**Background**

A maker of wafer processing tools needs a dual load port opener for its front wall. Two 300 mm pods stand side by side. The opener draws each pod to the wall, takes off its lid and clears the way for the wafer robot inside. One pod is served while the other is changed. The left port receives unsorted lots, so the tool also needs to know which of that pod's 25 slots are full.

**Goals**

- Open a pod within 10 s of its landing, or 20 s with the slot count.
- Find a wafer that sticks out before anything is lowered past it.
- Hold the pod to the wall with at least 1.4 times the force that shuts the lid.
- On a stop or power cut, halt all motion and keep hold of the lid.
- Keep 30 mm clear below the lowest wafer, behind the wall, while a pod is open.

**Constraints**

- 150 twin units a year.
- Bay 920 mm wide and 1,400 mm high, with 2 mm free at the sides and top; pod centres 440 mm apart; load plane 1,002.5 mm above the bay's foot.
- Wall posts 32 mm wide and 25 mm deep at 440 mm centres, with M8 threads. The ports must shift 1 mm up or down for levelling.
- At most 120 mm into the tool behind the pod's sealing face, and 420 mm out from the wall without pods.
- Pods to the 300 mm load port standard, up to 9 kg, with a 1 kg lid. The pod robot's fork works from the front right and sets the pod down 70 mm short of the wall.
- At most 95 kg.
- 24 V DC, air at 0.52 to 0.60 MPa, vacuum 30 to 50 kPa below room pressure; 5 to 30 °C. The tool's inside is 2 Pa above the room.
- Build cost under €16,000, and under €5,000 for dedicated tooling.
- The maker is a precision machine shop. Its largest machine takes 1,400 by 600 mm.

**Design reasoning**

**What the pod and the wall ask for**

Each port makes five moves: clamp the pod, draw it in 70 mm, turn the lid's two keys 90°, pull the lid back, and lower it. The left port adds a slot count.

Three load cases matter:

- **Pod on the stage.** A 90 N pod stands 231 mm in front of the plate before docking: 90 × 0.231 = 21 N m on the stage's root.
- **Lid going home.** The door is drawn shut from below its guides but meets the pod 325 mm above them, so its arms lean under load.
- **Jammed key.** The whole latch cylinder then works on one key.

**Finding room inside 120 mm**

Depth behind the pod's face decides the layout.

| Choice | Option | Sized at the limit | Verdict |
|---|---|---|---|
| Retract drive | 72 mm cylinder behind the door | 50 stroke + 33 door + 72 = 155 mm | too deep |
| | cylinder under the door's arms | 102.5 mm | chosen |
| Door path | arm hinged 600 mm below the door's centre | 50 mm there is 63 at the lid's top and 37 at its foot; the pins tilt 4.8° in the lid | loses |
| | straight back, then straight down | lid stays square | chosen |
| Lift's place | behind the wall, in front of the door's path | adds its 42 mm bay: about 145 mm | too deep |
| | in a housing on the aisle side, under the stage | adds nothing inside | chosen |
| Lift drive | air cylinder | fits, but gives no height for the slot count | loses |
| | servo and ball screw | 75 turns for 375 mm | chosen |
| Housing | steel | 32 kg each against 11 kg; 118 kg in all | too heavy |
| | aluminium | about 76 kg in all | chosen |

A single wall plate would be 920 mm wide, and the largest machine stops at 600. So there are two plates, 459.5 mm wide, joined behind the seam by a strip let in flush.

**Getting the lid out and down**

The retract stroke is 50 mm. It leaves the door's face 40 mm behind the plate's back, and about 36 mm behind the screw heads of the rear cover. That is the room for the lid.

The lift stroke is 375 mm. It must take the mapper's cover, the highest moving piece, below the wafers. The cover then stops 38 mm under the lowest one.

A 40 mm servo lies in line with the 12 × 5 screw, with 1 mm to spare on each side of the 42 mm bay. Thrust is 0.16 × 2π × 0.9 / 0.005 = 181 N. A brake holds the load without power.

**Air where two positions are enough**

Clamp, dock, keys and retraction only need their two ends. Four air cylinders a port do this, and save the cost of four more servo axes.

- **Dock:** bore 25, rod 10, pulling: 412 mm² × 0.52 = 214 N.
- **Retract:** bore 20, rod 8, pulling to shut: 264 mm² × 0.52 = 137 N.
- **Keys:** the flat cylinder also pulls with 214 N, on cranks of 28.3 mm radius. At the ends of the turn the lever is 20 mm, so each key gets 214 × 0.020 / 2 = 2.1 N m.

A jam while it pushes at 0.60 MPa puts 490 mm² × 0.60 = 294 N at 28.3 mm, or 8.3 N m, on one key. Its 5 mm neck then sees 16 × 8,300 / (π × 5³) = 338 MPa. Plain 304 would yield, so keys and cranks are 17-4PH, which in H1025 yields near 580 MPa in shear.

**A door that shuts flat although its arms bend**

Each arm's foot grips its guide block between a rest and two set screws. These lean the arms until all four door pads bear under air. The piston rod floats 0.5 mm each way in the arm tie, so it does not force the guides.

Two suction cups hold the lid. At 30 kPa each pulls about 995 mm² × 0.030 = 30 N, against a lid of 10 N whose weight rests on pins and keys.

**An open stage for the fork**

The docking plate is a C, open at the front right. It runs on two rails and three blocks, so the right arm can end at 175 mm while the left reaches 295 mm. The upper two M8 screws sit 64 mm above the back plate's lower edge, so they share 20.8 / 0.064 = 325 N.

**Seeing the wafers**

A vertical light beam in the window's rim runs 4.5 mm behind the pod's face and finds a wafer that sticks out. On the left port two fingers swing in after 45 mm of descent. Their beam passes 7 mm inside the wafers' edge, from 10 mm above the top wafer to 4 mm below the lowest.

**Making 150 a year**

No casting tool pays back within the tooling aim. Blocks are milled and sheet covers are laser cut. Only the seals need a mould.

| Pieces | Material | Process, and what it asks |
|---|---|---|
| Main plates, drive housings, base strip | 6061-T6 | milled on the large machine; the housing is stress relieved after roughing |
| Door, carriage, arms, blocks, brackets, mapper with its cover | 6061-T6 | milled; related seats share one set-up, except in the key blocks |
| Sheet covers, hood, tray, hatch, duct, shield | 5052-H32 | laser cut, bent where needed |
| Keys, cranks, links | 17-4PH | turned or milled from aged bar |
| Kinematic pins | 440C | turned, hardened, ground |
| Registration pins, couplings, bosses | 303 | turned |
| Clamp hook, dock bracket | 304 | milled |
| Clips and guides | acetal | milled |
| Door pads | dissipative PEEK | milled |
| Pod and door seals | FKM | compression moulded loops, bonded in grooves |
| Circuit boards | FR4 | etched, then reflow soldered |

Bought: guides, ball screws, servos and drives, cylinders, valves, bearings, sensors, cups, fittings and screws.

**What a stop does**

The stop loop feeds the air dump valve, the finger motors and two relays ahead of the servo drive. Opening it vents every cylinder and cuts every motor without the processor. The vacuum valve latches, so the lid stays held while the tool's vacuum lasts. If that fails in a power cut, each port needs a check valve and a reservoir, which the model lacks; the tool's maker has yet to say.

**Order of assembly**

1. Screw the sills to the base strip, and jack blocks and cradles to the sills.
2. Join each housing to its plate, seat it, level it, then splice the plates.
3. Fit the controls, lift and carriage from behind.
4. Build the door on the bench, screw it to its arms, lay its tubes and set the arms' lean under air.
5. Fit the stage and align the docking plate with a gauge pod.
6. Lay the remaining tubes and leads, close the covers, add the left port's mapper, then the carriage hoods, and test.

**Check against the brief**

| Target | Verdict |
|---|---|
| Open in 10 s | to be tested; the strokes add up to 5.9 s |
| 20 s with slot count | to be tested; a 255 mm scan at 30 mm/s takes 8.5 s, and all moves 13.7 s |
| Find a protruding wafer | to be tested |
| Hold 1.4 times the shutting force | to be tested at the pod, as pins and hook must pass the force on; the cylinders give 214 / 137 = 1.56, or 1.45 after an estimated 15 N for the pod seal; the lid's push, 156 mm above where the pins bear, tips the pod with 21 N m against 11 from its weight, so the hook's grip has to be worked out first |
| Stop halts motion, lid held | to be tested; in a power cut the hold depends on the tool's vacuum |
| 30 mm below the lowest wafer | met: 38 mm |
| Bay 920 × 1,400, pitch 440, load plane 1,002.5 | met; the plates fill the bay, and levelling uses the free 2 mm above them |
| 32 mm posts; 1 mm of levelling | met: 34 mm between the rear covers, and 33 mm of depth before the mapper's uprights; 1.5 mm in the bolt holes, 3 mm at the feet |
| 120 mm inside | met: 102.5 mm, door open |
| 420 mm outside | met: 377 mm, undocked |
| 9 kg pod, standard interface | to be tested with a gauge pod, and the fork's way in with the pod robot |
| 95 kg | met by estimate: 76 to 83 kg; to be weighed |
| Services and 5 to 30 °C | to be tested |
| Tool 2 Pa above the room | not shown; the air lost through the housings' vents has to be worked out |
| Build and tooling cost | not costed; air drives, milled blocks and flat covers serve it, but parts, machining and seal moulds must be priced before release |

Weak spots I accept:

- The door is centred on its arms by marks and screws, without dowels.
- Each key block's two bearing seats are cut in two set-ups, because the shoulder between them locates the key.

Two I don't accept. The clamp's switch senses the piston, not the pod's lip: a hook that misses runs on only 2.5 mm and may still report a grip. The switch must tell the two apart, or the lip needs its own sensor.

And the stages are open and the gap sensor watches one place only, so a hand between pod and wall would take up to 412 × 0.60 = 247 N. Guarding is therefore missed. Before release, the tool's enclosure must keep people away from both stages and still let the pod robot's fork in, with its door's interlock in the stop loop. Its openings and their distance from the stages have to be worked out with the tool's maker, and how far a pod still runs after that door opens must be tested. The model still lacks this enclosure and its door's interlock.

design.py (build123d, millimetres) builds the pieces and their assembly, and ends with product, the parts list, where each made piece names the folder of its shop programs. Its other words: bodies: what moves as one, the first standing still; joins: how the copies of a body hold; joints: a tree, each at 0 in the pose drawn; stops: copies that meet at the end of a range; loops: pins that close a linkage; couples: gears, screws, belts and cables; cables: drawn only; order: each copy with the way it comes from, and how far; show: about six seconds of the product at work; stands: false if it is held, hung or bolted down; mounted: what a wall, door or bench holds; bends: pressed aside as the other moves; part_of: the larger machine; carries: the load of its use; yearly: how many are made in a year; spec: the ratings, loads, sizes and flows of such a product; drives: what moves each axis; tools: tool points with their payload; harnesses: wires and cables with their ends, holds and runs, cut to length. Part 1 of 7:

FILE: design.py
"""Twin 300 mm pod opener: two load ports side by side in the wall of a wafer tool."""

import math
from typing import NamedTuple

from build123d import *


RIGHT, LEFT, BACK, FRONT, UP, DOWN = (1, 0, 0), (-1, 0, 0), (0, 1, 0), (0, -1, 0), (0, 0, 1), (0, 0, -1)
ORIGIN, SIDES, CUT = (0, 0, 0), (-1, 1), Mode.SUBTRACT

# ---- The pod's interface: 300 mm load port and port door
KINEMATIC_PINS = [(-115, 80), (115, 80), (0, -120)]
KINEMATIC_D, KINEMATIC_H = 12, 13
KINEMATIC_CROWN = ((KINEMATIC_D / 2, 8), (3.6, 10.9), (0.8, KINEMATIC_H))  # radius and height
POD_FACE, POD_DOOR_Z = 166, 166.5
WAFERS, WAFER_PITCH, WAFER_T, FIRST_WAFER = 25, 10, 0.775, 44
DOOR_W, DOOR_H, DOOR_R = 365, 307, 10
KEY_X, KEY_STEM, KEY_HEAD = 129, 5, 13.5
REGISTRATION_PINS = [(-70, 105), (70, -105)]
REGISTRATION_D, REGISTRATION_PROUD = 9, 11

DOCK_STROKE, LIFT_STROKE, RETRACT_STROKE = 70, 375, 50
LATCH_STROKE, FINGER_SWING, FINGER_OVERTRAVEL = 40, 90, 3
CLAMP_STROKE, CLAMP_GRIP = 15, 12.5  # the cylinder's whole stroke, and where the claw meets the pod's lip; the rest is worth 1.4 at the claw
LIFT_OVERTRAVEL, LATCH_OVERTRAVEL = 2, 2.5  # at each end: of the carriage to its buffer, and of the latch cylinder past its stopper screw
RETRACT_OVERTRAVEL = 2  # the stroke that is left when the door's pads meet the rim
LIFT_SPEED, MAP_START, MAP_END = 150, 45, 300  # the fingers are in between these two drops of the door
PITCH = 440
PORT_X = {"left": -PITCH / 2, "right": PITCH / 2}
UNDOCKED = {"left": 0, "right": 54}
LOWERED = {"left": 0, "right": 10}

# ---- Main plate. A port's zero: its centre line, the plate's front face, the sill's underside
PLATE_T, PLATE_BOTTOM, HEIGHT = 15, 54, 1400
PORT_HALF, PLATE_OUTER = 219.5, 240
LOAD_Z = 1002.5
DOOR_Z, WAFER_Z = LOAD_Z + POD_DOOR_Z, LOAD_Z + FIRST_WAFER
SEAL_Y = 5
RECESS, RECESS_DEPTH, RIM_BACK, PLATE_CHAMFER = (404, 350, 14), 6, 11, 1  # a panel's sizes: width, height, corner radius
DOOR_GAP = 2
WINDOW = (DOOR_W + 2 * DOOR_GAP, DOOR_H + 2 * DOOR_GAP, DOOR_R + DOOR_GAP)
SEAL_W, GROOVE_DEPTH = 7, 1.2
POD_SEAL = (379, 321, 17, SEAL_W)  # a groove: width, height and corner radius of its middle line, and its breadth
DOOR_SEAL = (DOOR_W + SEAL_W, DOOR_H + SEAL_W, DOOR_R + SEAL_W / 2, SEAL_W)
# A lip on a flat foot: outward from the groove's middle, and up from its floor. It is bent down 0.8, which takes about 15 N
SEAL_SECTION = ((-3.4, 0), (-1.45, 0), (3, 2.3), (2.6, 3), (-0.95, GROOVE_DEPTH), (-3.4, GROOVE_DEPTH))
TOOL_BOLT, TOOL_BOLT_Z, UPPER_BOLT_Z = 11, (354, 803), 1184
LOWER_BOLTS, LOWER_BOLT_SEAT, UPPER_BOLT_SEAT, BOLT_SINK = [(s * PITCH / 2, z) for s in SIDES for z in TOOL_BOLT_Z], 24, 19, 7
TOP_SLOTS, TOP_SLOT, TOP_SLOT_SEAT, SPOT_FACE = [(s * 160, 1384) for s in SIDES], (13, 18), (21, 26), 2
EDGE_HOLE_X, EDGE_HOLE_Z, INNER_HOLE_Z, SPARE_HOLE_D, SPARE_HOLE_DEPTH = 214, (1044, 1144, 1244, 1344, 1380), 1075, 4.2, 8
SPARE_PLATE_HOLES = [(s * x, z) for s in SIDES for x, z in ((189, 1380), (212, 1251))] + [(x - 19, z) for x, z in TOP_SLOTS] + [(189, 1351)]
OUTER_PLATE_HOLES = [(215, 1000), (219, 966), (219, 939), (217, 908)]
SADDLE_X, SADDLE_Z, SADDLE, SADDLE_T, SADDLE_MOUTH, SADDLE_MOUTH_Z = 141, 1361, (20, 15, 1), 12, (10, 20, 2.5), 7
TAB_X, TAB_Z, TAB_HALF, TAB_TOP, TAB_BOTTOM, TAB_R, TAB_T = 106, 1348.5, 13, 5, -10, 8, 8
SPLICE_W, SPLICE_T, SPLICE_END = 26, 5, 10  # let in flush, as the plates' backs lie on the tool's wall
SPLICE, SPLICE_Z = (SPLICE_W, EDGE_HOLE_Z[-1] - EDGE_HOLE_Z[0] + 2 * SPLICE_END, 4), (EDGE_HOLE_Z[0] + EDGE_HOLE_Z[-1]) / 2
SPLICE_REBATE = (SPLICE[0] + 1, SPLICE[1] + 1, SPLICE[2] + 0.5)
FIBRE_HOLE_X, FIBRE_HOLE_Z = {"left": (-145, 137), "right": (155,)}, 1350
# The protrusion beam's two heads are let into the rim above and below the window, so that it runs 4.5 behind the pod's face
BEAM_W, BEAM_L, BEAM_T, BEAM_NOSE_L, BEAM_NOSE_T = 10, 28, 6.5, 15, 3
BEAM_Y, BEAM_Z, BEAM_POCKET = RIM_BACK - BEAM_NOSE_T, [DOOR_Z + s * WINDOW[1] / 2 for s in SIDES], (BEAM_W + 0.1, 2 * BEAM_L + 0.2, 2.6)
BEAM_LEAD_AT, BEAM_LEAD_HOLE = (0, 924), 14
BEAM_GROOVE_X, BEAM_GROOVE_Z, BEAM_GROOVE_W, BEAM_GROOVE_R, BEAM_GROOVE_BEND = 206, (956, 1368), 6, 2.6, 13  # round the window's outer side, for the sender's lead
BEAM_DROP, BEAM_DROP_AT = (BEAM_GROOVE_W, BEAM_Z[0] - BEAM_LEAD_AT[1], BEAM_GROOVE_R), (0, (BEAM_Z[0] + BEAM_LEAD_AT[1]) / 2)  # the groove for the receiver's lead
FIBRE_PORT_AT, FIBRE_PORT_D, FIBRE_HOLE_D, FIBRE_GROOVE_AT, FIBRE_GROOVE, FIBRE_GROOVE_DEPTH = (28, 990), 5, 6, (62, 990), (52, 3), 2
DOWEL_D, DOWEL_L, DOWEL_SLIP, DOWEL_SLOT = 6, 16, 0.02, 8  # the second dowel of a pair stands in a slot
HOUSING_DOWELS, STAGE_DOWELS = [(-210.5, 0, z) for z in (100, 850)], [(x, 0, -76) for x in (-150, 165)]
GAP_SENSOR_X, GAP_SENSOR_Y, GAP_SENSOR_Z, GAP_SENSOR_L = {"left": 179, "right": 144}, -7, 998, 42  # both at one height, where the pod passes over them
GAP_HOLDER_W, GAP_HOLDER_T, GAP_HOLDER_TOP, GAP_HOLDER_BOTTOM = 10, 12, 4.5, -11.4

# ---- Drive housing
HOUSING_T, HOUSING_TOP, HOUSING_CHAMFER, FLOOR_T, WALL = 35, 898, 1.5, 8, 18
FLOOR_Y = FLOOR_T - HOUSING_T
BAY_HALF, BAY_BOTTOM, BAY_TOP = PORT_HALF - WALL, PLATE_BOTTOM + WALL, HOUSING_TOP - WALL
BAY, BAY_AT = (2 * BAY_HALF, BAY_TOP - BAY_BOTTOM, 10.5), (0, (BAY_TOP + BAY_BOTTOM) / 2)
LUG_X, LUG_Z, LUG_TIP, LUG_ROOT = 193, (215, 400, 577), 6, 17  # in the plate's opening, for the rear cover's screws
BAY_OPENING = [(BAY_HALF, BAY_BOTTOM, BAY[2]),
               *[(x, z + rise, BAY[2]) for z in LUG_Z for x, rise in ((BAY_HALF, -LUG_ROOT), (LUG_X, -LUG_TIP), (LUG_X, LUG_TIP), (BAY_HALF, LUG_ROOT))],
               (BAY_HALF, BAY_TOP, BAY[2])]
HOUSING_SCREW_X, HOUSING_SCREW_Z, NOTCH_D, NOTCH_DEPTH, SCALLOP_D = 211.5, (252, 501, 750), 24, 7, 29
NOTCH, NOTCHES = (PITCH - 2 * HOUSING_SCREW_X + NOTCH_D, NOTCH_D), [(s * PITCH / 2, z) for s in SIDES for z in HOUSING_SCREW_Z]
SHEET_T, BEND_R, SHEET_CORNER = 1.5, 2, 3
HATCH_X, HATCH_Z, HATCH_W, HATCH_H = -150, 190.5, 100, 60
HATCH_AT, HATCH_OPENING = Pos(HATCH_X, -HOUSING_T, HATCH_Z), (HATCH_W - 22, HATCH_H - 16, 6.5)
GROUP_X, SPARE_GROUP_X, LOWER_GROUP_Z, UPPER_GROUP_Z = (105, 154), 94, (92, 127), (517, 552)
EDGE_SLOTS, EDGE_SLOT, OPTION_DEPTH = [(208, z) for z in (126, 150, 550, 575)], (11, 4.5), 5.5
TOP_HOLE_X, TOP_HOLE_Z = 150, 875
CABLE_SLOT_AT, CABLE_SLOT = (150, -21), (44, 11)
VENTS = [(s * x, CABLE_SLOT_AT[1]) for s in SIDES for x in (60, 168)]  # the tool's clean air sweeps down the bay and leaves under the housing
CLIP_AT, CLIP_H, CLIP_BORE_Z, LEAD_D = Pos(209, -28, HOUSING_TOP), 15, 11.5, 3
CLIP_HALF, CLIP_FRONT, CLIP_BACK, CLIP_MOUTH = 9, -6, 11, 2.4
COVER_T, COVER_HALF, COVER_BOTTOM, COVER_TOP, LANE_HALF, LANE_BOTTOM, GAUGE_WINDOW = 2.5, 203, 60, 894, 68, 282, (22, 38, 3)  # leaves room for posts 32 wide
COVER_SCREW_X = 198
SHIELD_H, SHIELD_FOOT_END, SHIELD_Z = 19, 12, (274, 348, 355, 372)  # over the board: its lower edge, shoulder, riser and toe
DUCT_H, DUCT_X, DUCT_Z = 15, (18, 32, 68), (352, 866)  # over the stage cable: its toe, riser and open edge, and its ends

# ---- Base
SILL_HALF, SILL_T, SILL_H, BASE_HALF = 203, 12, 50, 437
SILL_Y = PLATE_T - 2 * SILL_T  # the sill's front; the base strip behind it is flush with the plates' backs
BASE_SLOT, BASE_SLOTS = (9, 22), [(x, 32) for x in (7 - BASE_HALF, -10, 10, BASE_HALF - 7)]
FOOT_X, FOOT_W, FOOT_DEPTH, FOOT_BOTTOM, FOOT_TOP, FOOT_CHAMFER = 120, 46, 50, 28, 71, 1
FOOT_SPOT_D, FOOT_SPOT_DEPTH, FOOT_SPOT_AT = 26, 1, (7, -FOOT_DEPTH, 43)
JACK_W, JACK_DEPTH, JACK_H = 46, 15, 14
LEVELLING, LEVELLING_SEAT = 6, 9  # the travel of the feet in their slots, which takes up the height at which the base strip is bolted, and the width of the heads' seats
CRADLE_W, CRADLE_BOTTOM, CRADLE_TOP, VEE_ANGLE, VEE_ROOT = 48, 16, 52, 120, 8.5
BOSS_D, BOSS_T, BOSS_Z, BOSS_CHAMFER, BOSS_DISH = 38, 12, 65, 1.5, (26, 24, 1)  # the dish: mouth, floor, depth
BOSS_SPIGOT, BOSS_SPIGOT_L = 12, 3

# ---- Lift
GUIDE_15 = dict(w=15, h=10, pitch=40, block_w=32, block_l=58.8, top=16, under=4, holes=(25, 25))
GUIDE_12 = dict(w=12, h=8, pitch=25, block_w=27, block_l=34.7, top=13, under=3, holes=(20, 15))
RAIL_SINK = 4.5
LIFT_RAIL_X, LIFT_RAIL_Z, LIFT_RAIL_L = 86, 479, 550
BED_W, BED_T, BED_L, BED_SCREW_PITCH = 15, 10, 590, 248.5
LEDGE_W, LEDGE_H = 3, 2  # the milled edges against which beds and rails are set
FLOOR_LEDGE, FLOOR_LEDGES = (2 * LEDGE_W, LIFT_RAIL_L), [(s * (LIFT_RAIL_X - BED_W / 2 - 2 * LEDGE_W), LIFT_RAIL_Z) for s in SIDES]
BUFFER_D, BUFFER_H, POST_D, POST_H = 18, 8, 12, 23
SCREW_X, SCREW_Y, SCREW_D, SCREW_LEAD, JOURNAL_D, STUB_D = -149, -6, 12, 5, 8, 6
CENTRE_HEIGHT = SCREW_Y - FLOOR_Y
FIXED_BLOCK_Z, FIXED_BLOCK_H, TOP_BLOCK_Z, TOP_BLOCK_H, BEARING_BLOCK_W = 304, 32, 825, 28, 68
BEARING_BLOCK_BACK, BEARING_SHOULDER, BEARING_CAP = 17, 18, (36, 32, 4)
MOTOR_Z, MOTOR_W, MOTOR_L, MOTOR_PILOT, MOTOR_PCD = 228, 40, 100, 30, 46  # a 40 frame servo's flange
MOTOR_BRACKET_HALF, MOTOR_BRACKET_H, MOTOR_BRACKET_BACK, COUPLING_WINDOW, COUPLING_WINDOW_X = 30, 29, 20.5, (20, 30, 4.5), 2
COUPLING_Z, COUPLING_L = 243, 30
NUT_D, NUT_FLANGE, NUT_PCD = 22, 40, 32
BEARING_608, BEARING_698 = (8, 22, 7), (8, 19, 6)
BEARING_CAP_T, BEARING_NIP = 4, 0.2  # the fixed pair stands proud of its block, so that the cap clamps it
BEARING_FLOAT, BEARING_END_PLAY = 0.02, 0.5  # the top bearing slides in its seat as the housing grows
PRESS, BEARING_FIT, PLAY = 0.02, 0.005, 0.1  # interference of dowels and of bearings, and the room in a loose seat

# ---- Carriage. Its zero: the port's, raised to the carriage's top edge
CARRIAGE_Z = LIFT_RAIL_Z + LIFT_RAIL_L / 2
CARRIAGE_H, CARRIAGE_T, CARRIAGE_HALF, EAR_HALF, EAR_H = LIFT_RAIL_L - LIFT_STROKE, 10, 104, 128, 40
CARRIAGE_Y = FLOOR_Y + BED_T + GUIDE_15["top"]
CARRIAGE_BACK = CARRIAGE_Y + CARRIAGE_T
LIFT_BLOCK_Z = (-33, -142)
EAR_X, HOLDER_H, HOLDER_END, HOLDER_FRONT, HOLDER_BACK, CARRIAGE_WINDOW = 116, 35, -21, -14, 15, (84, 115, 12)
CHEEK_X, CHEEK_T, CHEEK_FRONT, CHEEK_BOTTOM, CHEEK_TOP, CHEEK_HEEL_Y, CHEEK_RAKE = 55, 10, -10, -90, 104, 30, 35
CHEEK_RELIEF_D, CHEEK_RELIEF_INSET = 7, 1.5  # in the corner by which a cheek sits on the carriage's top edge
HOOD_L, HOOD_GAP, LEAD_NOTCH, LEAD_NOTCH_Z = 128, 1, (28, 13), 94  # along the cheeks' raked edges
CHEEK_HOLE_D, CHEEK_HOLE_Y, CHEEK_HOLE_Z = 15, 6, 28
RETRACT_RAIL_Y, RETRACT_RAIL_Z, RETRACT_RAIL_L, RETRACT_BLOCK_Y = 47.5, 90, 115, 70
ARM_T, ARM_BACK, ARM_DEPTH, ARM_FOOT_L, ARM_FOOT_H = 12, 100, 29, 58, 48
# An arm's foot grips its guide block between a rest above and two tilt screws in a rib below
ARM_REST_L, ARM_REST_PROUD, ARM_RIB_T, ARM_RIB_PROUD, TILT_SCREW_X, TILT_SCREW_PITCH, TILT_SCREW_L = 12, 5, 7.5, 9, 43, 36, 8
TIE_T, TIE_HALF, TIE_FOOT_HALF, TIE_BOTTOM, TIE_WAIST, TIE_TOP = 5, 43, 53, 19, (68, 78), 125
ARM_X = CHEEK_X - GUIDE_15["top"] - ARM_T / 2
BRIDGE_Z, BRIDGE_T, BRIDGE_BACK, BRIDGE_SLOT, BRIDGE_SLOTS = 8, 10, 42, (74, 20, 6.5), [(s * CHEEK_X, 15) for s in SIDES]
COMPACT_W, BORE, ROD_D, ROD_THREAD, ROD_PROUD, PORT_INSET = 29, 16, 8, 4, 3.5, 5.5
RETRACT_L, LATCH_L, CLAMP_L, FLAT_CYLINDER = 72, 75, 37, (20, 54)
RETRACT_W, RETRACT_BORE, ROD_SEAT_D = 32, 20, 10
SHOULDER_D, SHOULDER_L, SHOULDER_STUD, SHOULDER_HEAD, SHOULDER_SLOT = 5.5, 3.1, 6, (8.5, 2.4), (1, 1.2)  # DIN 923 M4 x 3, on which the arm tie floats
OVAL_PISTON, FLAT_ROD_D, FLAT_ROD_THREAD, FLAT_ROD_STUD = (17, 32.5), 10, 8, 14  # the area of a bore of 25
REED_D, REED_L, REED_NECK, REED_SINK, REED_LEAD_Z, REED_LEAD_D = 4, 22, 2.8, 2.5, -8, 2.7
BAND_W, BAND_T, BAND_REED_H = 6, 0.5, 5  # the band that holds a reed switch on a round barrel
RETRACT_Y, RETRACT_Z = ARM_BACK - RETRACT_STROKE - ROD_PROUD, BRIDGE_Z + BRIDGE_T + RETRACT_W / 2
COMB_W, COMB_H, COMB_Z, COMB_FRONT, ANCHOR_END, ANCHOR_HALF = 28, 16, 58, -5, -88, 25
LOOP_X = (100, 184)  # the moving and the fixed leg of the lift's loop of tubes
LOOP_GUIDE_W, LOOP_GUIDE_H, LOOP_GUIDE_L, LOOP_GUIDE_R = 25, 22, 240, 10
LOOP_BUNDLE, STAGE_BUNDLE, DOOR_BUNDLE, VALVE_BUNDLE, PLATE_BUNDLE = 12, 10, 9.5, 9, 8.5

# ---- Door. Its zero: the middle of its face
PLUG_T, FLANGE_BACK, FLANGE_W, FLANGE_H, DOOR_NOTCH = 7, 15, 396, 334, (42, 10, 3.5)
FLANGE_RELIEF = (FLANGE_W + 4, FLANGE_H + 4, 14)  # in the main plate
DOOR_T, BACK_W, BACK_H, DOOR_RIM, DOOR_SKIN, DOOR_FLOOR = 33, 360, 302, 8, 4, 9
ARM_PAD_HALF, ARM_TOP = 48, -70
BACK_R, TUBE_WAY, TUBE_WAY_Z = 12, (22, 80, 6), -86
DOOR_POCKETS = [(196, 62, 10, (68, 106)), (56, 70, 10, (-138, 102)), (112, 108, 10, (-110, -83)), (56, 108, 10, (138, -83))]  # to save weight
MARK_W, MARK_DEPTH, CROSS_L, TICK_L, TICK_INSET = 1.2, 0.3, 28, 14, 9
PAD_X, PAD_Z, PAD_W, PAD_L = 194, 135, 5, 14
CUP_RECESS, CUP_DEPTH, CUP_D = 55, 5, 38
CUP_FLOOR, CUP_SQUEEZE, CUP_BORE = 1.8, 0.3, 12.7
PIN_STEP_D = 13  # passes through the cup and seats on the door, metal on metal
PIN_SEAT, PIN_COLLAR, PIN_COLLAR_D = CUP_FLOOR - CUP_SQUEEZE - CUP_DEPTH, 1.5, 20
PIN_THREAD, PIN_TAIL, PIN_SHOULDER, PIN_RELIEF, PIN_BORE, PIN_PORT, PIN_PORT_Z = 8, 19, 8.5, (6.2, 2), 2.5, 1.5, -0.8
SPANNER_HOLE, SPANNER_PCD = 2, 15
PIN_COUPLING_AF, PIN_COUPLING_L, PIN_COUPLING_THREAD, PIN_COUPLING_HOLE, PIN_COUPLING_PORT_Z = 17, 21, 12, 18, 15
PIN_RING_D, PIN_RING_CORD, PIN_RING_MOUTH, PIN_RING_FLOOR, PIN_RING_DEPTH = 10, 1.5, 13.4, 13, 1.15  # O-ring 10 x 1.5 and its seat
KEY_NECK, KEY_TOP, KEY_CHAMFER, KEY_COLLAR, KEY_HOLE = 5.5, 9, 0.6, 10, 10.5
KEY_RING_D, KEY_RING_CORD, KEY_RING_Y, KEY_RING_ROOT, KEY_RING_W, KEY_RING_LEAD = 8, 1.5, 4.5, 8.1, 2, 0.5  # O-ring 8 x 1.5, its groove and its lead-in
KEY_BLOCK, KEY_BLOCK_Z, KEY_BOSS_D, KEY_SHOULDER, KEY_BEARINGS_Y = (32, 38, 4), -4, 25, 16.5, (9.5, 18.5)
KEY_SEAT_D, KEY_SEAT_DEPTH, KEY_SPIGOT_L, KEY_SPIGOT_PLAY = 24, 2, 1.5, 0.04  # a key block's spigot centres it on the key's hole and takes the links' thrust
KEY_BLOCK_BACK = KEY_BEARINGS_Y[1] + BEARING_698[2]
# The piston pushes the right crank's upper arm by a link in line with it, and a rod couples the lower arms.
# A jammed key stalls the cylinder at 8.3 N m at most: 340 MPa in the key's neck and 2.1 kN on its cross pin
CRANK_Y, CRANK_T, CRANK_W, CRANK_R, CROSS_PIN = KEY_BLOCK_BACK + 1, 6, 14, LATCH_STROKE / 2 / math.sin(math.radians(45)), 3
LINK_W, LINK_T, LINK_PIN, LINK_PIN_L, LINK_BORE, LINK_PLAY, LATCH_LINK_L = 10, 4, 4, 10, 4.05, 0.2, 88
LINK_Y, LINK_Z = CRANK_Y - LINK_PLAY - LINK_T, LATCH_STROKE / 2
DOG_L, DOG_HALF, DOG_FRONT, DOG_BACK, DOG_LUG_T, DOG_TOP, DOG_STOPPER_Z = 27, 7, 11, 29, 8, 18, 13  # from its rear face, on the piston's axis
DOG_THREAD, DOG_HOLE, DOG_FORK_X, DOG_PIN_X, DOG_GAP = 11.5, 13.5, 16, 22, 10.5  # the gap: to the cylinder's face
LATCH_Y, LATCH_Z, ROD_GUIDE, LATCH_LEDGE, LATCH_LEDGE_H = DOOR_FLOOR + FLAT_CYLINDER[0] / 2, 24, (30, 12, 2), (6, 24, 1), 1
DOG_X = KEY_X - LATCH_STROKE / 2 - math.sqrt(LATCH_LINK_L ** 2 - (LATCH_Z - LINK_Z) ** 2) - DOG_PIN_X

# ---- Mapper (left port), from the carriage's zero
UPRIGHT_X, UPRIGHT_T, UPRIGHT_W, UPRIGHT_BOTTOM, MAPPER_Y = 201, 10, 16, -15, 56
MAPPER_BAR_Z, MAPPER_BAR_T, MAPPER_BAR_FRONT, MAPPER_BAR_BACK, MAPPER_BAR_TAPER = 593, 10, -18, 32, (134, 168)
MAPPER_COVER_HALF, MAPPER_COVER_H, MAPPER_COVER_WALL, MAPPER_COVER_END = 131, 26, 2, 9  # shuts the motors and their electronics in
MAPPER_NOTCH, MAPPER_NOTCH_Y, FINGER_LEAD_D, FINGER_LEAD_HOLE, FINGER_LEAD_AT = 6, 19, 1.4, 4.5, (56, 24)  # the ways in for the leads
OUTRIGGER_T, OUTRIGGER_ROOT, OUTRIGGER_TIP, OUTRIGGER_LAND, OUTRIGGER_WEB = 10, (16, 70), (36, 126), 22, 24  # root and tip: the lower and the upper edge
OUTRIGGER_WINDOW_ROOT, OUTRIGGER_WINDOW_TIP = (34, 66), (47, 109)
FINGER_X, FINGER_L, FINGER_T, FINGER_DROP, FINGER_BORE, FINGER_PILOT = 106, 74, 6, 8, 4, 9
FINGER_HEEL, FINGER_END, FINGER_TAPER, FINGER_ROOT_W, FINGER_TIP_W, BEAM_THREAD = -6.5, 78, (8, 50), 12, 6, 3
PARK_SENSOR_X, PARK_SENSOR_PROUD, PARK_THREAD = 30, 1, (5, 0.5)  # from the finger's pivot; each finger is homed on its sensor
PARK_PIN_X, PARK_PIN_D, PARK_PIN_PROUD = 56, 3, 6  # only a finger that overruns meets its pin
BEAM_HEIGHT = CARRIAGE_Z + MAPPER_BAR_Z - FINGER_DROP + FINGER_T / 2

# ---- Stage. Its zero: the port's, raised to the load plane. The docking plate's zero lies on the wafers' axis
DOCK_T, DOCK_HALF, DOCK_REAR, DOCK_FRONT, DOCK_SHORT = 12, 186, 145, -131, -4
OPENING_HALF, OPENING_REAR, OPENING_FRONT, NOSE_X, NOSE_ROOT_X, NOSE_W = 104, 89, -44, 9, -25, 22
WAFER_Y = SEAL_Y - POD_FACE
SUPPORT_TOP, SUPPORT_T, SUPPORT_INNER, SUPPORT_OUTER = -DOCK_T - GUIDE_12["top"], 12, 120, 190
SUPPORT_END, GUSSET_END, GUSSET_TIP, GUSSET_T, GUSSET_ROOT = {-1: -295, 1: -175}, {-1: -250, 1: -150}, {-1: 8, 1: 22}, 10, -75
TIE_HOLE, GUSSET_HOLES = 4, {s: [(s * SUPPORT_OUTER, GUSSET_END[s] + y, SUPPORT_TOP - SUPPORT_T - 4) for y in (7, 19)] for s in SIDES}
ARM_END_HOLE, ARM_END_DEPTH, ARM_END_HOLES = 5, 8, [(x, SUPPORT_END[1], SUPPORT_TOP - SUPPORT_T / 2) for x in (138, 152, 176)]
STAGE_HALF, STAGE_T, STAGE_TOP, STAGE_BOTTOM, TRAY_DEPTH = 200, 15, -16, -96, 44
END_SLOT, END_SLOT_Z, END_SLOT_DEPTH, GUSSET_EYE, GUSSET_EYE_AT = (5, 36), -48, 4, (15, 18), (-32, -50)
DOCK_RAIL_X, DOCK_RAIL_START, DOCK_RAIL_L = 164, -16, {-1: 270, 1: 145}
DOCK_BLOCKS = [(-DOCK_RAIL_X, 127), (-DOCK_RAIL_X, -34), (DOCK_RAIL_X, 127)]
DOCK_CYLINDER_X, DOCK_CYLINDER_Y, DOCK_CYLINDER_Z = -100, -17, -32
DOCK_BORE, DOCK_TUBE_D, DOCK_CAP_D, DOCK_CAP_L, DOCK_BARREL_L, DOCK_NOSE_L, DOCK_ROD_REACH, DOCK_ROD_STUD = 25, 26.5, 30, 20, 144.5, 22, 50, 22  # ISO 6432, size 25
DOCK_OVERTRAVEL = 2.5  # of the cylinder past each stopper screw
DOCK_ROD_END = DOCK_BARREL_L + DOCK_ROD_REACH + DOCK_OVERTRAVEL
DOCK_NOSE, DOCK_ROD, DOCK_PORT, SWITCH_THREAD, GAP_THREAD = (22, 1.5), (10, 1.25), (9.73, 0.907), (8, 0.75), (6, 0.75)  # diameter and pitch; the ports are G1/8
MOUNT_T, MOUNT_HALF, MOUNT_END, MOUNT_SINK, NOSE_NUT = 12, 17, -156, 2, (27, 8)  # the cylinder's mount is let into the long arm
MOUNT_Y, MOUNT_SEAT = DOCK_CYLINDER_Y - DOCK_BARREL_L - MOUNT_T / 2, SUPPORT_TOP - SUPPORT_T + MOUNT_SINK
COUPLER_AF, COUPLER_NECK, COUPLER_FLANGES, COUPLER_FLOAT, COUPLER_NUT = 19, 14, (3.5, 6), 0.5, (16, 5)  # a bobbin that floats in the bracket's fork
BRACKET_Y, BRACKET_T, STOP_X, STOP_T, STOP_H, STOP_REACH = -47, 14, -132, 9, 11, 1
BRACKET_END, BRACKET_HEEL, BRACKET_LUG_T, FORK_HALF, FORK_DROP = -144, -116, 10, 14, 9
COUPLER_ENDS = [s * (BRACKET_T / 2 + PLAY + flange) for s, flange in zip(SIDES, COUPLER_FLANGES)]
STOPPER_L, STOPPER_Z = 16, 6  # the hardened screw that sets each end of the travel; the cylinder's cushions brake the pod before it
SPIGOT_D, SPIGOT_L, SPIGOT_PLAY, SPIGOT_ROOT = 8, 7, 0.02, 0.6
PLACEMENT_SWITCHES, PRESENCE_AT, PRESENCE_POCKET, PRESENCE_HOLE = [(-126, 52), (126, 52), (-28, -120)], (-90, 133), (29, 13, 3.5), 8.5
GROOVE_X, GROOVE_FRONT, GROOVE_REAR, GROOVE_BEND, GROOVE_W, GROOVE_H = 139, -120, 123, 14, 9, 6  # under the docking plate
GROOVE_PATH = [(-40, GROOVE_FRONT), (-GROOVE_X, GROOVE_FRONT), (-GROOVE_X, GROOVE_REAR), (GROOVE_X, GROOVE_REAR), (GROOVE_X, 70)]
TAPE_INSET = GROOVE_BEND + 6  # from each corner
GROOVE_TAPES = {  # the way along each leg, and its tapes: x, y and the bundle
    "front groove": (LEFT, [(x, GROOVE_FRONT, LEAD_D) for x in (-70, TAPE_INSET - GROOVE_X)]),
    "left groove": (BACK, [(-GROOVE_X, GROOVE_FRONT + TAPE_INSET, LEAD_D), (-GROOVE_X, 0, LEAD_D), (-GROOVE_X, GROOVE_REAR - TAPE_INSET, GROOVE_H)]),
    "rear groove": (RIGHT, [(x, GROOVE_REAR, GROOVE_H) for x in (TAPE_INSET - GROOVE_X, -45, 15)]),
    "corner groove": (LEFT, [(GROOVE_X - TAPE_INSET, GROOVE_REAR, LEAD_D)]),
    "right groove": (BACK, [(GROOVE_X, GROOVE_REAR - TAPE_INSET, LEAD_D)]),
}
HOOK_Y, HOOK_Z, HOOK_ARM, HOOK_T, HOOK_PIN, HOOK_BORE = 72, -12, 20, 6, 4, 4.05
CLAW_W, CLAW_REACH, CLAW_Z, CLAW_T = 20, 17, 17, 5
HOOK_W, HOOK_TAIL, HOOK_HUB_D, HOOK_HUB_L, HOOK_SLOT_L, HOOK_SLOT_Z = 9, 27.5, 8, 13.6, 7, -20.9
CLAMP_HALF, CLAMP_TOP, CLAMP_POCKET, CLAMP_POCKET_Y, CLEVIS_BORE, PIN_TRACK_L = 15, -4, (14, 36, 4.5), 69, 13, 22
CLAMP_FLANGE_HALF, CLAMP_FLANGE_Y = 22, (68, 78, 85, 115)  # the flange's root, its flare and its end
CLAMP_Y, CLAMP_Z = 45, HOOK_Z - HOOK_ARM
HOOK_HALF_SWING = math.degrees(math.atan(CLAMP_GRIP / 2 / HOOK_ARM))
HOOK_SWING = HOOK_HALF_SWING + math.degrees(math.atan((CLAMP_STROKE - CLAMP_GRIP / 2) / HOOK_ARM))
CLEVIS_PIN_Y, CLEVIS_D, CLEVIS_STUD, CLEVIS_RELIEF = HOOK_Y - CLAMP_GRIP / 2, 12, 7, (3, 1.5)  # a relief: diameter and width

# ---- Controls
BOARD_W, BOARD_H, BOARD_R, BOARD_T, BOARD_Z, BOARD_BOSS, BOARD_BOSS_D = 132, 130, 2, 1.6, 285, 5, 7
BOARD_HOLES, BOARD_HOLE, SPACER_H = [(x, s * 45) for x in (-45, 0, 45) for s in SIDES], 3.2, 4
POWER_PLUG_X, PEG_D, PEG_INSET = -16, 3, 4.6  # the peg of a Micro-Fit 3.0 header
STAGE_BOARD, STAGE_BOARD_HOLES = (88, 28), [(s * 26, -9.5) for s in SIDES]
CARRIAGE_BOARD, CARRIAGE_BOARD_HOLES = (104, 28), [(s * 47, 0) for s in SIDES]
MANIFOLD_AT, MANIFOLD_ENDS, MANIFOLD_HALF, MANIFOLD_T, MANIFOLD_SOLE = Pos(146, FLOOR_Y, 156), (-49, 27), 20, 19, -71
GALLERY_Y, GALLERY_Z, OUTLETS = 13, 6, {"A": (14, 13), "B": (4.5, -13)}  # each outlet's y, and the z of its port under the valve
AIR_PORT, AIR_PORT_DEPTH, VALVE_PORT, VALVE_PITCH, GALLERY_L, INLET_L, OUTLET_L = 5, 5, 2.5, 11, 58, 10, 21
DUMP_X, DUMP_W, DUMP_PORT_X = -35, 22, 6  # the dump valve's station: its ports lie on the inlet, the supply gallery and the exhaust
STATIONS = {use: VALVE_PITCH * (k - 1.5) for k, use in enumerate(("dock", "clamp", "retract", "latch"))}
FITTING_L = 14
ELBOWS = {  # the stud's diameter and length, the body's diameter and height, and the tube mouth's reach and height
    "Speed controller": (AIR_PORT, 3.5, 9, 13, 17, 7.5), "Dock speed controller": (DOCK_PORT[0], 5.5, 14, 20, 22, 11)}
VACUUM_X, VACUUM_VALVE_Z, VACUUM_SWITCH_Z = 187, 102, 162
SERVO_DRIVE_AT, VACUUM_VALVE_AT, VACUUM_SWITCH_AT = Pos(-82, FLOOR_Y, 122), Pos(VACUUM_X, FLOOR_Y, VACUUM_VALVE_Z), Pos(VACUUM_X, FLOOR_Y, VACUUM_SWITCH_Z)
SERVO_DRIVE, VACUUM_UNIT, FINGER_DRIVE, AMPLIFIER, VACUUM_PORT_Y = (52, 22, 72), (20, 24, 30), (24, 16, 44), (10, 22, 44), 14
FINGER_MOTOR_D, COIL_END, LIFT_SENSOR_L = 29, -42, 28
LIFT_SENSORS_AT = [Pos(-EAR_X, FLOOR_Y, CARRIAGE_Z - EAR_H / 2 - drop) for drop in (0, LIFT_STROKE)]
PANEL_AT, PANEL_HALF, PANEL_H, PANEL_T, SOCKET_Z = Pos(10, PLATE_T, PLATE_BOTTOM), 85, 62, 5, 40
SOCKET_X = {"power": -34, "signal": -10, "air": 16, "exhaust": 40, "vacuum": 66}
PANEL_THREADS = {"power": (16, 1.5), "signal": (16, 1.5), "air": (14, 1), "exhaust": (14, 1), "vacuum": (16, 1.5)}
SERIAL_X, SERIAL_CUTOUT = -64, (20, 11.5, 2.5)

# ---- Circuit of a port
# 24 V DC comes from the tool. The controller board fuses it: +24S feeds sensors and valves, and comes back through the tool's stop button and door interlock as LOOP.
# LOOP feeds the dump valve, the fingers' motors, and two monitored relays in series, which give the servo drive +24M: a stop vents all cylinders and cuts every motor.
# Switches and PNP sensors put +24S on their line; the gap sensor and both beams do so while they are clear, and the finger controller while both park sensors see their finger.
# The board pulls a valve's set or reset line down for a moment. The valves latch, so the vacuum keeps the lid through a stop.
SWITCHES = {"dock reed 1": "DOCKED", "dock reed 2": "UNDOCKED", "clamp reed 1": "UNCLAMPED", "clamp reed 2": "CLAMPED",
            "retract reed 1": "SHUT", "retract reed 2": "OPEN", "latch reed 1": "UNLATCHED", "latch reed 2": "LATCHED",
            "placement 1": "PLACED1", "placement 2": "PLACED2", "placement 3": "PLACED3"}
SENSORS = {"gap sensor": "GAP", "protrusion sensor": "PROTRUSION", "presence sensor": "PRESENT", "upper lift sensor": "RAISED", "lower lift sensor": "LOWERED",
           "vacuum switch": "GRIPPED", "beam amplifier": "BEAM"}
VALVES = {"dock valve": ("DOCK", "UNDOCK"), "clamp valve": ("CLAMP", "UNCLAMP"), "retract valve": ("RETRACT", "ADVANCE"), "latch valve": ("LATCH", "UNLATCH"),
          "vacuum valve": ("GRIP", "RELEASE")}
LEADS = {**{unit: ("+24S", net) for unit, net in SWITCHES.items()}, **{unit: ("+24S", net, "GND") for unit, net in SENSORS.items()},
         **{unit: ("+24S", *coils) for unit, coils in VALVES.items()},
         "dump valve": ("LOOP", "AIR", "+24S", "PRESSURE"), "protrusion sender": ("+24S", "GND"),
         "finger controller": ("+24S", "SWING", "GND", "PARKED", "LOOP"), "servo drive": ("+24M", "GND", "BUS_A", "BUS_B"),
         "power socket": ("+24IN", "GND"), "serial socket": ("RXD", "TXD", "GND"),
         "signal socket": ("+24S", "LOOP", "ACCESS", "GND", "READY", "LOADED")}
PINS = {"power socket": (1, 3), "serial socket": (2, 3, 5)}  # M12 A-coded, and RS-232 on D-sub 9; other units count from 1
PLUGS = {  # each board's plugs in turn, with the units that are wired to them
    "Stage board": {"gap plug": ["gap sensor"], "protrusion plug": ["protrusion sensor", "protrusion sender"], "dock plug": ["dock reed 1", "dock reed 2"],
                    "plate plug": ["placement 1", "placement 2", "placement 3", "clamp reed 1", "clamp reed 2", "presence sensor"], "stage trunk": ["stage trunk"]},
    "Carriage board": {"shut plug": ["retract reed 1"], "open plug": ["retract reed 2"], "latch plug": ["latch reed 1", "latch reed 2"],
                       "mapper plug": ["finger controller", "beam amplifier"], "carriage trunk": ["carriage trunk"]},
    "Controller board": {"power plug": ["power socket"], "signal plug": ["signal socket"], "serial plug": ["serial socket"], "drive plug": ["servo drive"],
                         "valve plug": [*VALVES, "vacuum switch", "dump valve"], "lift plug": ["upper lift sensor", "lower lift sensor"],
                         "stage plug": ["stage trunk"], "carriage plug": ["carriage trunk"]},
}
LEADS.update({f"{board.lower()} trunk": tuple(dict.fromkeys(["+24S", "GND", *(net for units in PLUGS[f"{board} board"].values() for unit in units for net in LEADS.get(unit, ()))]))
              for board in ("Stage", "Carriage")})

# ---- Screws
THREAD_PITCH = {2: 0.4, 3: 0.5, 4: 0.7, 5: 0.8, 6: 1, 8: 1.25}
CLEARANCE = {2: 2.4, 3: 3.4, 4: 4.5, 5: 5.5, 6: 6.6, 8: 9}
TAP_DRILL = {5: 4.2, 6: 5, 8: 6.8}
COUNTERBORE = {2: 4.2, 3: 6, 4: 8, 5: 9.5, 6: 11, 8: 14}
COUNTERSINK = 2.24  # ISO 10642: the head across, in diameters
CAP_HEAD = {2: 3.8, 3: 5.5, 4: 7, 5: 8.5, 6: 10, 8: 13}
HEX_KEY = {2: 1.5, 3: 2.5, 4: 3, 5: 4, 6: 5, 8: 6}
STANDARD = {"Cap": "ISO4762", "Button": "ISO7380", "Countersunk": "ISO10642", "Set": "ISO4026", "Hex": "ISO4017"}


class Screws(NamedTuple):
    """A pattern of like screws: where their heads bear, the way they point, the length that they pass freely, and how deep the heads are sunk."""
    kind: str
    d: float
    length: float
    seats: list
    way: tuple
    grip: float
    sunk: float = 0

    def at(self, *places):
        """The pattern at each of these places, which are all turned alike."""
        way = (places[0] * Pos(self.way)).position - places[0].position
        return self._replace(seats=[tuple((p * Pos(s)).position) for p in places for s in self.seats], way=tuple(way))

    def seen_from(self, place):
        return self.at(place.inverse())

    def mouths(self):
        return [Vector(s) + Vector(self.way) * self.grip for s in self.seats]


def facing(at, way, across=None):
    """A place at a point, its z along way."""
    return Plane(origin=at, x_dir=across, z_dir=way).location


def on_face(at):
    """The point (x, z) of a face at y = 0."""
    return at[0], 0, at[1]


def rail_screws(guide, length, screw):
    count = int((length - 15) // guide["pitch"]) + 1
    grip = guide["h"] - RAIL_SINK
    return Screws("Cap", 3, screw, [(0, (k - (count - 1) / 2) * guide["pitch"], grip) for k in range(count)], DOWN, grip, RAIL_SINK)


def block_screws(guide, kind, length, grip, sunk=0):
    across, along = guide["holes"]
    return Screws(kind, 3, length, [(sx * across / 2, sy * along / 2, guide["top"] + grip) for sx in SIDES for sy in SIDES], DOWN, grip, sunk)


def on_circle(pcd, angles, z):
    return [(pcd / 2 * math.cos(math.radians(a)), pcd / 2 * math.sin(math.radians(a)), z) for a in angles]


# ---- Places in a port
STAGE_AT = Pos(0, 0, LOAD_Z)
PLATE_DOWELS = HOUSING_DOWELS + [(x, y, LOAD_Z + z) for x, y, z in STAGE_DOWELS]
FEET_AT = [Pos(s * FOOT_X, 0, 0) for s in SIDES]
BOSS_AT = facing((0, -HOUSING_T, BOSS_Z), FRONT)
SADDLES_AT = [Pos(s * SADDLE_X, 0, SADDLE_Z) for s in SIDES]
TABS_AT = [Pos(s * TAB_X, 0, TAB_Z) for s in SIDES]
BEAMS_AT = [Pos(0, BEAM_Y, z) * Rot(0, turn, 0) for z, turn in zip(BEAM_Z, (0, 180))]
GAP_SENSOR_AT = {port: Pos(x, 0, GAP_SENSOR_Z) for port, x in GAP_SENSOR_X.items()}
BEDS_AT = [Pos(s * LIFT_RAIL_X, FLOOR_Y, LIFT_RAIL_Z) * Rot(0, 90 + 90 * s, 0) for s in SIDES]
RAIL_ON_BED = facing((0, BED_T, 0), BACK, RIGHT)
FIXED_BLOCK_AT, TOP_BLOCK_AT, MOTOR_AT = (Pos(SCREW_X, SCREW_Y, z) for z in (FIXED_BLOCK_Z, TOP_BLOCK_Z, MOTOR_Z))
PAIR_Z = -FIXED_BLOCK_H / 2 - BEARING_NIP
BEARING_CAP_AT, TOP_CAP_AT, TOP_BEARING_Z = Pos(0, 0, PAIR_Z), Pos(0, 0, -TOP_BLOCK_H / 2), BEARING_END_PLAY - TOP_BLOCK_H / 2
BOARD_AT = facing((0, FLOOR_Y + BOARD_BOSS, BOARD_Z), BACK, RIGHT)
ANCHOR_AT = Pos(LOOP_X[1], FLOOR_Y, sum(UPPER_GROUP_Z) / 2)
LOOP_GUIDE_AT = Pos(LOOP_X[1] + 4, FLOOR_Y, 715)
BAY_FLOOR_AT = Pos(0, FLOOR_Y, 0)
DUMP_AT = Pos(DUMP_X, MANIFOLD_T, 0)  # on the manifold
ANCHOR_CAPS_AT = [Pos(0, CARRIAGE_BACK - FLOOR_Y, 0), Pos(CABLE_SLOT_AT[0] - LOOP_X[1], 4 + STAGE_BUNDLE, 0)]
BAY_TIES = {  # x, heights, the way across, and the bundle
            "low tie": (CABLE_SLOT_AT[0], (330, 435), RIGHT, STAGE_BUNDLE), "high tie": (CABLE_SLOT_AT[0], (645, 750, 855), RIGHT, STAGE_BUNDLE),
            "loop tie": (LOOP_X[1], (330, 420), RIGHT, LOOP_BUNDLE),
            "trunk tie": (45, (400, 535, 670, 805), RIGHT, 4.8), "sensor tie": (-101, (415, 540, 665), RIGHT, LEAD_D), "lift tie": (-101, (215,), RIGHT, 6),
            "cross tie": (76, (176,), UP, 4.5), "valve tie": (28, (180,), RIGHT, VALVE_BUNDLE), "top tie": (95, (850,), UP, 4.8)}
BAY_TIES_AT = {name: [facing((x, FLOOR_Y, z), BACK, across) for z in heights] for name, (x, heights, across, _) in BAY_TIES.items()}
# On the carriage
LIFT_BLOCKS_AT = [facing((s * LIFT_RAIL_X, FLOOR_Y + BED_T, z), BACK, RIGHT) for s in SIDES for z in LIFT_BLOCK_Z]
NUT_AT = Pos(SCREW_X, SCREW_Y, -EAR_H)
COMB_AT = Pos(LOOP_X[0], CARRIAGE_BACK, COMB_Z)
RAKE_AT = Pos(0, CHEEK_HEEL_Y, CHEEK_BOTTOM) * Rot(-CHEEK_RAKE, 0, 0)
RETRACT_RAIL_AT = {s: facing((s * CHEEK_X, RETRACT_RAIL_Y, RETRACT_RAIL_Z), (-s, 0, 0), UP) for s in SIDES}
RETRACT_BLOCK_AT = {s: facing((s * CHEEK_X, RETRACT_BLOCK_Y, RETRACT_RAIL_Z), (-s, 0, 0), UP) for s in SIDES}
RETRACT_AT = facing((0, RETRACT_Y, RETRACT_Z), BACK, LEFT)
ROD_SEAT_AT = facing((0, ARM_BACK + RETRACT_OVERTRAVEL, RETRACT_Z), BACK)
CARRIAGE_BOARD_AT = facing((0, CARRIAGE_BACK + SPACER_H, -36), BACK, RIGHT)
DOOR_AT = Pos(0, SEAL_Y + RETRACT_STROKE, DOOR_Z - CARRIAGE_Z)
MAPPER_SIDE_AT = {s: Pos(0, MAPPER_Y, 0) * Rot(0, 0, 90 - 90 * s) for s in SIDES}
MAPPER_BAR_AT = Pos(0, MAPPER_Y, MAPPER_BAR_Z)
FINGER_DRIVE_AT, AMPLIFIER_AT = (facing((0, y, MAPPER_BAR_T), RIGHT, BACK) for y in (0, 22))
PARK_PINS = [(s * (FINGER_X - at.X), at.Y, 0) for s in SIDES for at in [(Rot(0, 0, FINGER_OVERTRAVEL) * Pos(PARK_PIN_X, (FINGER_TIP_W + PARK_PIN_D) / 2)).position]]
PARK_SENSORS = [(s * (FINGER_X - PARK_SENSOR_X), 0, MAPPER_BAR_T) for s in SIDES]
MAPPER_TIE_AT = facing((68, 16, MAPPER_BAR_T), UP, BACK)
FINGER_TIES_AT = [facing((s * (FINGER_X - 25), FINGER_LEAD_AT[1], 0), DOWN, (0, -s, 0)) for s in SIDES]
# In the door
KEYS_AT = [Pos(s * KEY_X, 0, 0) for s in SIDES]
ROD_GUIDE_AT = Pos(0, 0, -LATCH_Z)
LATCH_AT = facing((DOG_X - DOG_GAP, LATCH_Y, LATCH_Z), RIGHT, BACK)
DOOR_CAP_AT = Pos(0, DOOR_T, 10 - BACK_H / 2)
DOOR_TIES_AT = [facing((x, DOOR_FLOOR, z), BACK, across) for x, z, across in ((-106, -8, RIGHT), (90, -8, RIGHT), (102, -8, RIGHT), (72, 68, UP))]
DOG_AT = Pos(DOG_X, 0, LATCH_Z)

LATCH_LINK_AT = DOG_AT * Pos(DOG_PIN_X, LINK_Y, 0) * Rot(0, math.degrees(math.asin((LATCH_Z - LINK_Z) / LATCH_LINK_L)), 0)
LATCH_STOP_AT = DOG_AT * facing((DOG_L + LATCH_STROKE + STOP_REACH + STOP_T / 2, DOOR_FLOOR, 0), BACK, UP)
# On the stage and the docking plate
DOCK_RAIL_AT = {s: Pos(s * DOCK_RAIL_X, DOCK_RAIL_START - DOCK_RAIL_L[s] / 2, SUPPORT_TOP) for s in SIDES}
DOCK_BLOCKS_AT = [Pos(x, y, SUPPORT_TOP) for x, y in DOCK_BLOCKS]
DOCK_STOPS_AT = [Pos(STOP_X, WAFER_Y + BRACKET_Y + y, SUPPORT_TOP) * Rot(0, 0, turn) * Pos(0, (BRACKET_T + STOP_T) / 2 + STOP_REACH, 0) for y, turn in ((0, 0), (-DOCK_STROKE, 180))]
DOCK_CYLINDER_AT = facing((DOCK_CYLINDER_X, DOCK_CYLINDER_Y, DOCK_CYLINDER_Z), FRONT, LEFT)
STAGE_TIES_AT = [facing((x, -STAGE_T, z), FRONT, UP) for x, z in ((100, -50), (45, -50), (-28, -30))]
STAGE_BOARD_AT = facing((66, -STAGE_T - SPACER_H, -77), FRONT, RIGHT)
ARM_TIE_AT, PLATE_TIE_AT = facing((138, -98, SUPPORT_TOP - SUPPORT_T), DOWN, RIGHT), facing((62, 98, -DOCK_T), DOWN, RIGHT)
CLAMP_AT = facing((0, CLAMP_Y, CLAMP_Z), BACK, RIGHT)
# On the cylinders: reed switches at the piston's two ends of stroke
REEDS_AT = {name: [Pos(across / 2, 3 * s, (s * stroke - length) / 2) for s in SIDES] for name, across, length, stroke in (
    ("Clamp", COMPACT_W, CLAMP_L, CLAMP_GRIP), ("Retract", RETRACT_W, RETRACT_L, RETRACT_STROKE))}
REEDS_AT["Latch"] = [Rot(0, 0, -90) * Pos(FLAT_CYLINDER[1] / 2, -4, (s * LATCH_STROKE - LATCH_L) / 2) for s in SIDES]
REEDS_AT["Dock"] = [Rot(0, 0, 180) * Pos(DOCK_TUBE_D / 2 + BAND_REED_H, 0, (DOCK_BARREL_L + s * DOCK_STROKE) / 2) for s in SIDES]
BAND_AT = Pos(-DOCK_TUBE_D / 2 - BAND_REED_H, 0, 0)
BAND_EARS_AT = BAND_AT * Rot(0, 0, 225) * Pos(DOCK_TUBE_D / 2, 0, 0)

# ---- Screw patterns, each from the zero of the piece that it holds down
SILL_SCREWS = Screws("Countersunk", 6, 20, [(s * 190, SILL_Y, z) for s in SIDES for z in (10, 40)], BACK, SILL_T)
JACK_BLOCK_SCREWS = Screws("Cap", 4, 20, [(s * 14, SILL_Y - 10.5, JACK_H / 2) for s in SIDES], BACK, 10.5, 4.5)
JACK_SCREW = Screws("Hex", 6, 20, [(0, SILL_Y - JACK_DEPTH / 2, FOOT_BOTTOM - 4)], DOWN, FOOT_BOTTOM - 4 - JACK_H)
FOOT_SILL_SCREW = Screws("Cap", 5, 25, [(10, SILL_Y - 15, 41)], BACK, 15, FOOT_DEPTH + SILL_Y - 15)
FOOT_TILT_SCREW = Screws("Set", 6, 12, [(-16, SILL_Y - 12, 43)], BACK, 0)
FOOT_HOUSING_SCREWS = Screws("Cap", 3, 12, [(s * 16.5, -HOUSING_T - 6, 63) for s in SIDES], BACK, 6, 9)
CRADLE_SCREWS = FOOT_SILL_SCREW._replace(seats=[(s * 12.5, SILL_Y - FOOT_SILL_SCREW.grip, 29) for s in SIDES])
BOSS_SCREW = Screws("Countersunk", 6, 20, [(0, 0, BOSS_T - BOSS_DISH[2])], DOWN, BOSS_T - BOSS_DISH[2] + BOSS_SPIGOT_L)
HOUSING_SCREWS = Screws("Cap", 5, 40, [(s * HOUSING_SCREW_X, NOTCH_DEPTH - HOUSING_T, z) for s in SIDES for z in HOUSING_SCREW_Z], BACK, HOUSING_T - NOTCH_DEPTH)
HATCH_SCREWS = Screws("Button", 3, 6, [(sx * 45, -SHEET_T, sz * 25) for sx in SIDES for sz in SIDES], BACK, SHEET_T)
SPLICE_SCREWS = Screws("Countersunk", 4, 12, [(s * (PITCH / 2 - EDGE_HOLE_X), PLATE_T, z) for s in SIDES for z in EDGE_HOLE_Z], FRONT, SPLICE_T)
SADDLE_SCREW = Screws("Cap", 3, 10, [(0, -4, 2)], BACK, 4)
TAB_SCREWS = Screws("Cap", 3, 10, [(s * 6, -4, 0) for s in SIDES], BACK, 4, 4)
BEAM_SCREW = Screws("Countersunk", 3, 10, [(0, BEAM_T, 4.5 - BEAM_L)], FRONT, BEAM_T)
GAP_HOLDER_SCREW = Screws("Cap", 3, 12, [(0, -6, -8)], BACK, 6)
REAR_COVER_SCREWS = Screws("Button", 3, 6, [(s * COVER_SCREW_X, PLATE_T + COVER_T, z) for s in SIDES for z in (BAY_BOTTOM - 7, *LUG_Z)]
                           + [(s * x, PLATE_T + COVER_T, BAY_TOP + 7) for s in SIDES for x in (80, COVER_SCREW_X)], FRONT, COVER_T)
SHIELD_SCREWS = Screws("Button", 3, 6, [(x, SHEET_T, 365) for x in (-56, 2)], FRONT, SHEET_T)
DUCT_SCREWS = SHIELD_SCREWS._replace(seats=[(23, SHEET_T, sum(DUCT_Z) / 2 + k * 230) for k in (-1, 0, 1)])
HOOD_SCREWS = SHIELD_SCREWS._replace(seats=[(s * (CHEEK_X + CHEEK_T / 2), SHEET_T, z) for s in SIDES for z in (25, 112)]).at(RAKE_AT)
ARM_COVER_SCREWS = SHIELD_SCREWS._replace(seats=[(s * ARM_X, ARM_BACK + SHEET_T, z) for s in SIDES for z in (145, 305)])
BED_SCREWS = Screws("Cap", 4, 12, [(0, -3, k * BED_SCREW_PITCH) for k in (-1, 0, 1)], BACK, 3, FLOOR_T - 3)
LIFT_RAIL_SCREWS = rail_screws(GUIDE_15, LIFT_RAIL_L, 12)
BUFFER_SCREWS = Screws("Cap", 5, 30, [(0, BED_T + POST_H, s * ((LIFT_RAIL_L + BUFFER_D) / 2 + LIFT_OVERTRAVEL)) for s in SIDES], FRONT, POST_H)
FIXED_BLOCK_SCREWS = Screws("Cap", 5, 25, [(sx * 26, 18 - CENTRE_HEIGHT, sz * 9) for sx in SIDES for sz in SIDES], FRONT, 18, 20)
TOP_BLOCK_SCREWS = FIXED_BLOCK_SCREWS._replace(seats=[(sx * 26, 18 - CENTRE_HEIGHT, sz * 8) for sx in SIDES for sz in SIDES])
BEARING_CAP_SCREWS = Screws("Cap", 3, 10, [(sx * 13, sy * 11, -BEARING_CAP_T) for sx in SIDES for sy in SIDES], UP, BEARING_CAP_T + BEARING_NIP)
TOP_CAP_SCREWS = BEARING_CAP_SCREWS._replace(grip=BEARING_CAP_T)
MOTOR_BRACKET_SCREWS = Screws("Cap", 4, 25, [(sx * 23.5, 18 - CENTRE_HEIGHT, z) for sx in SIDES for z in (7, 22)], FRONT, 18, 24)
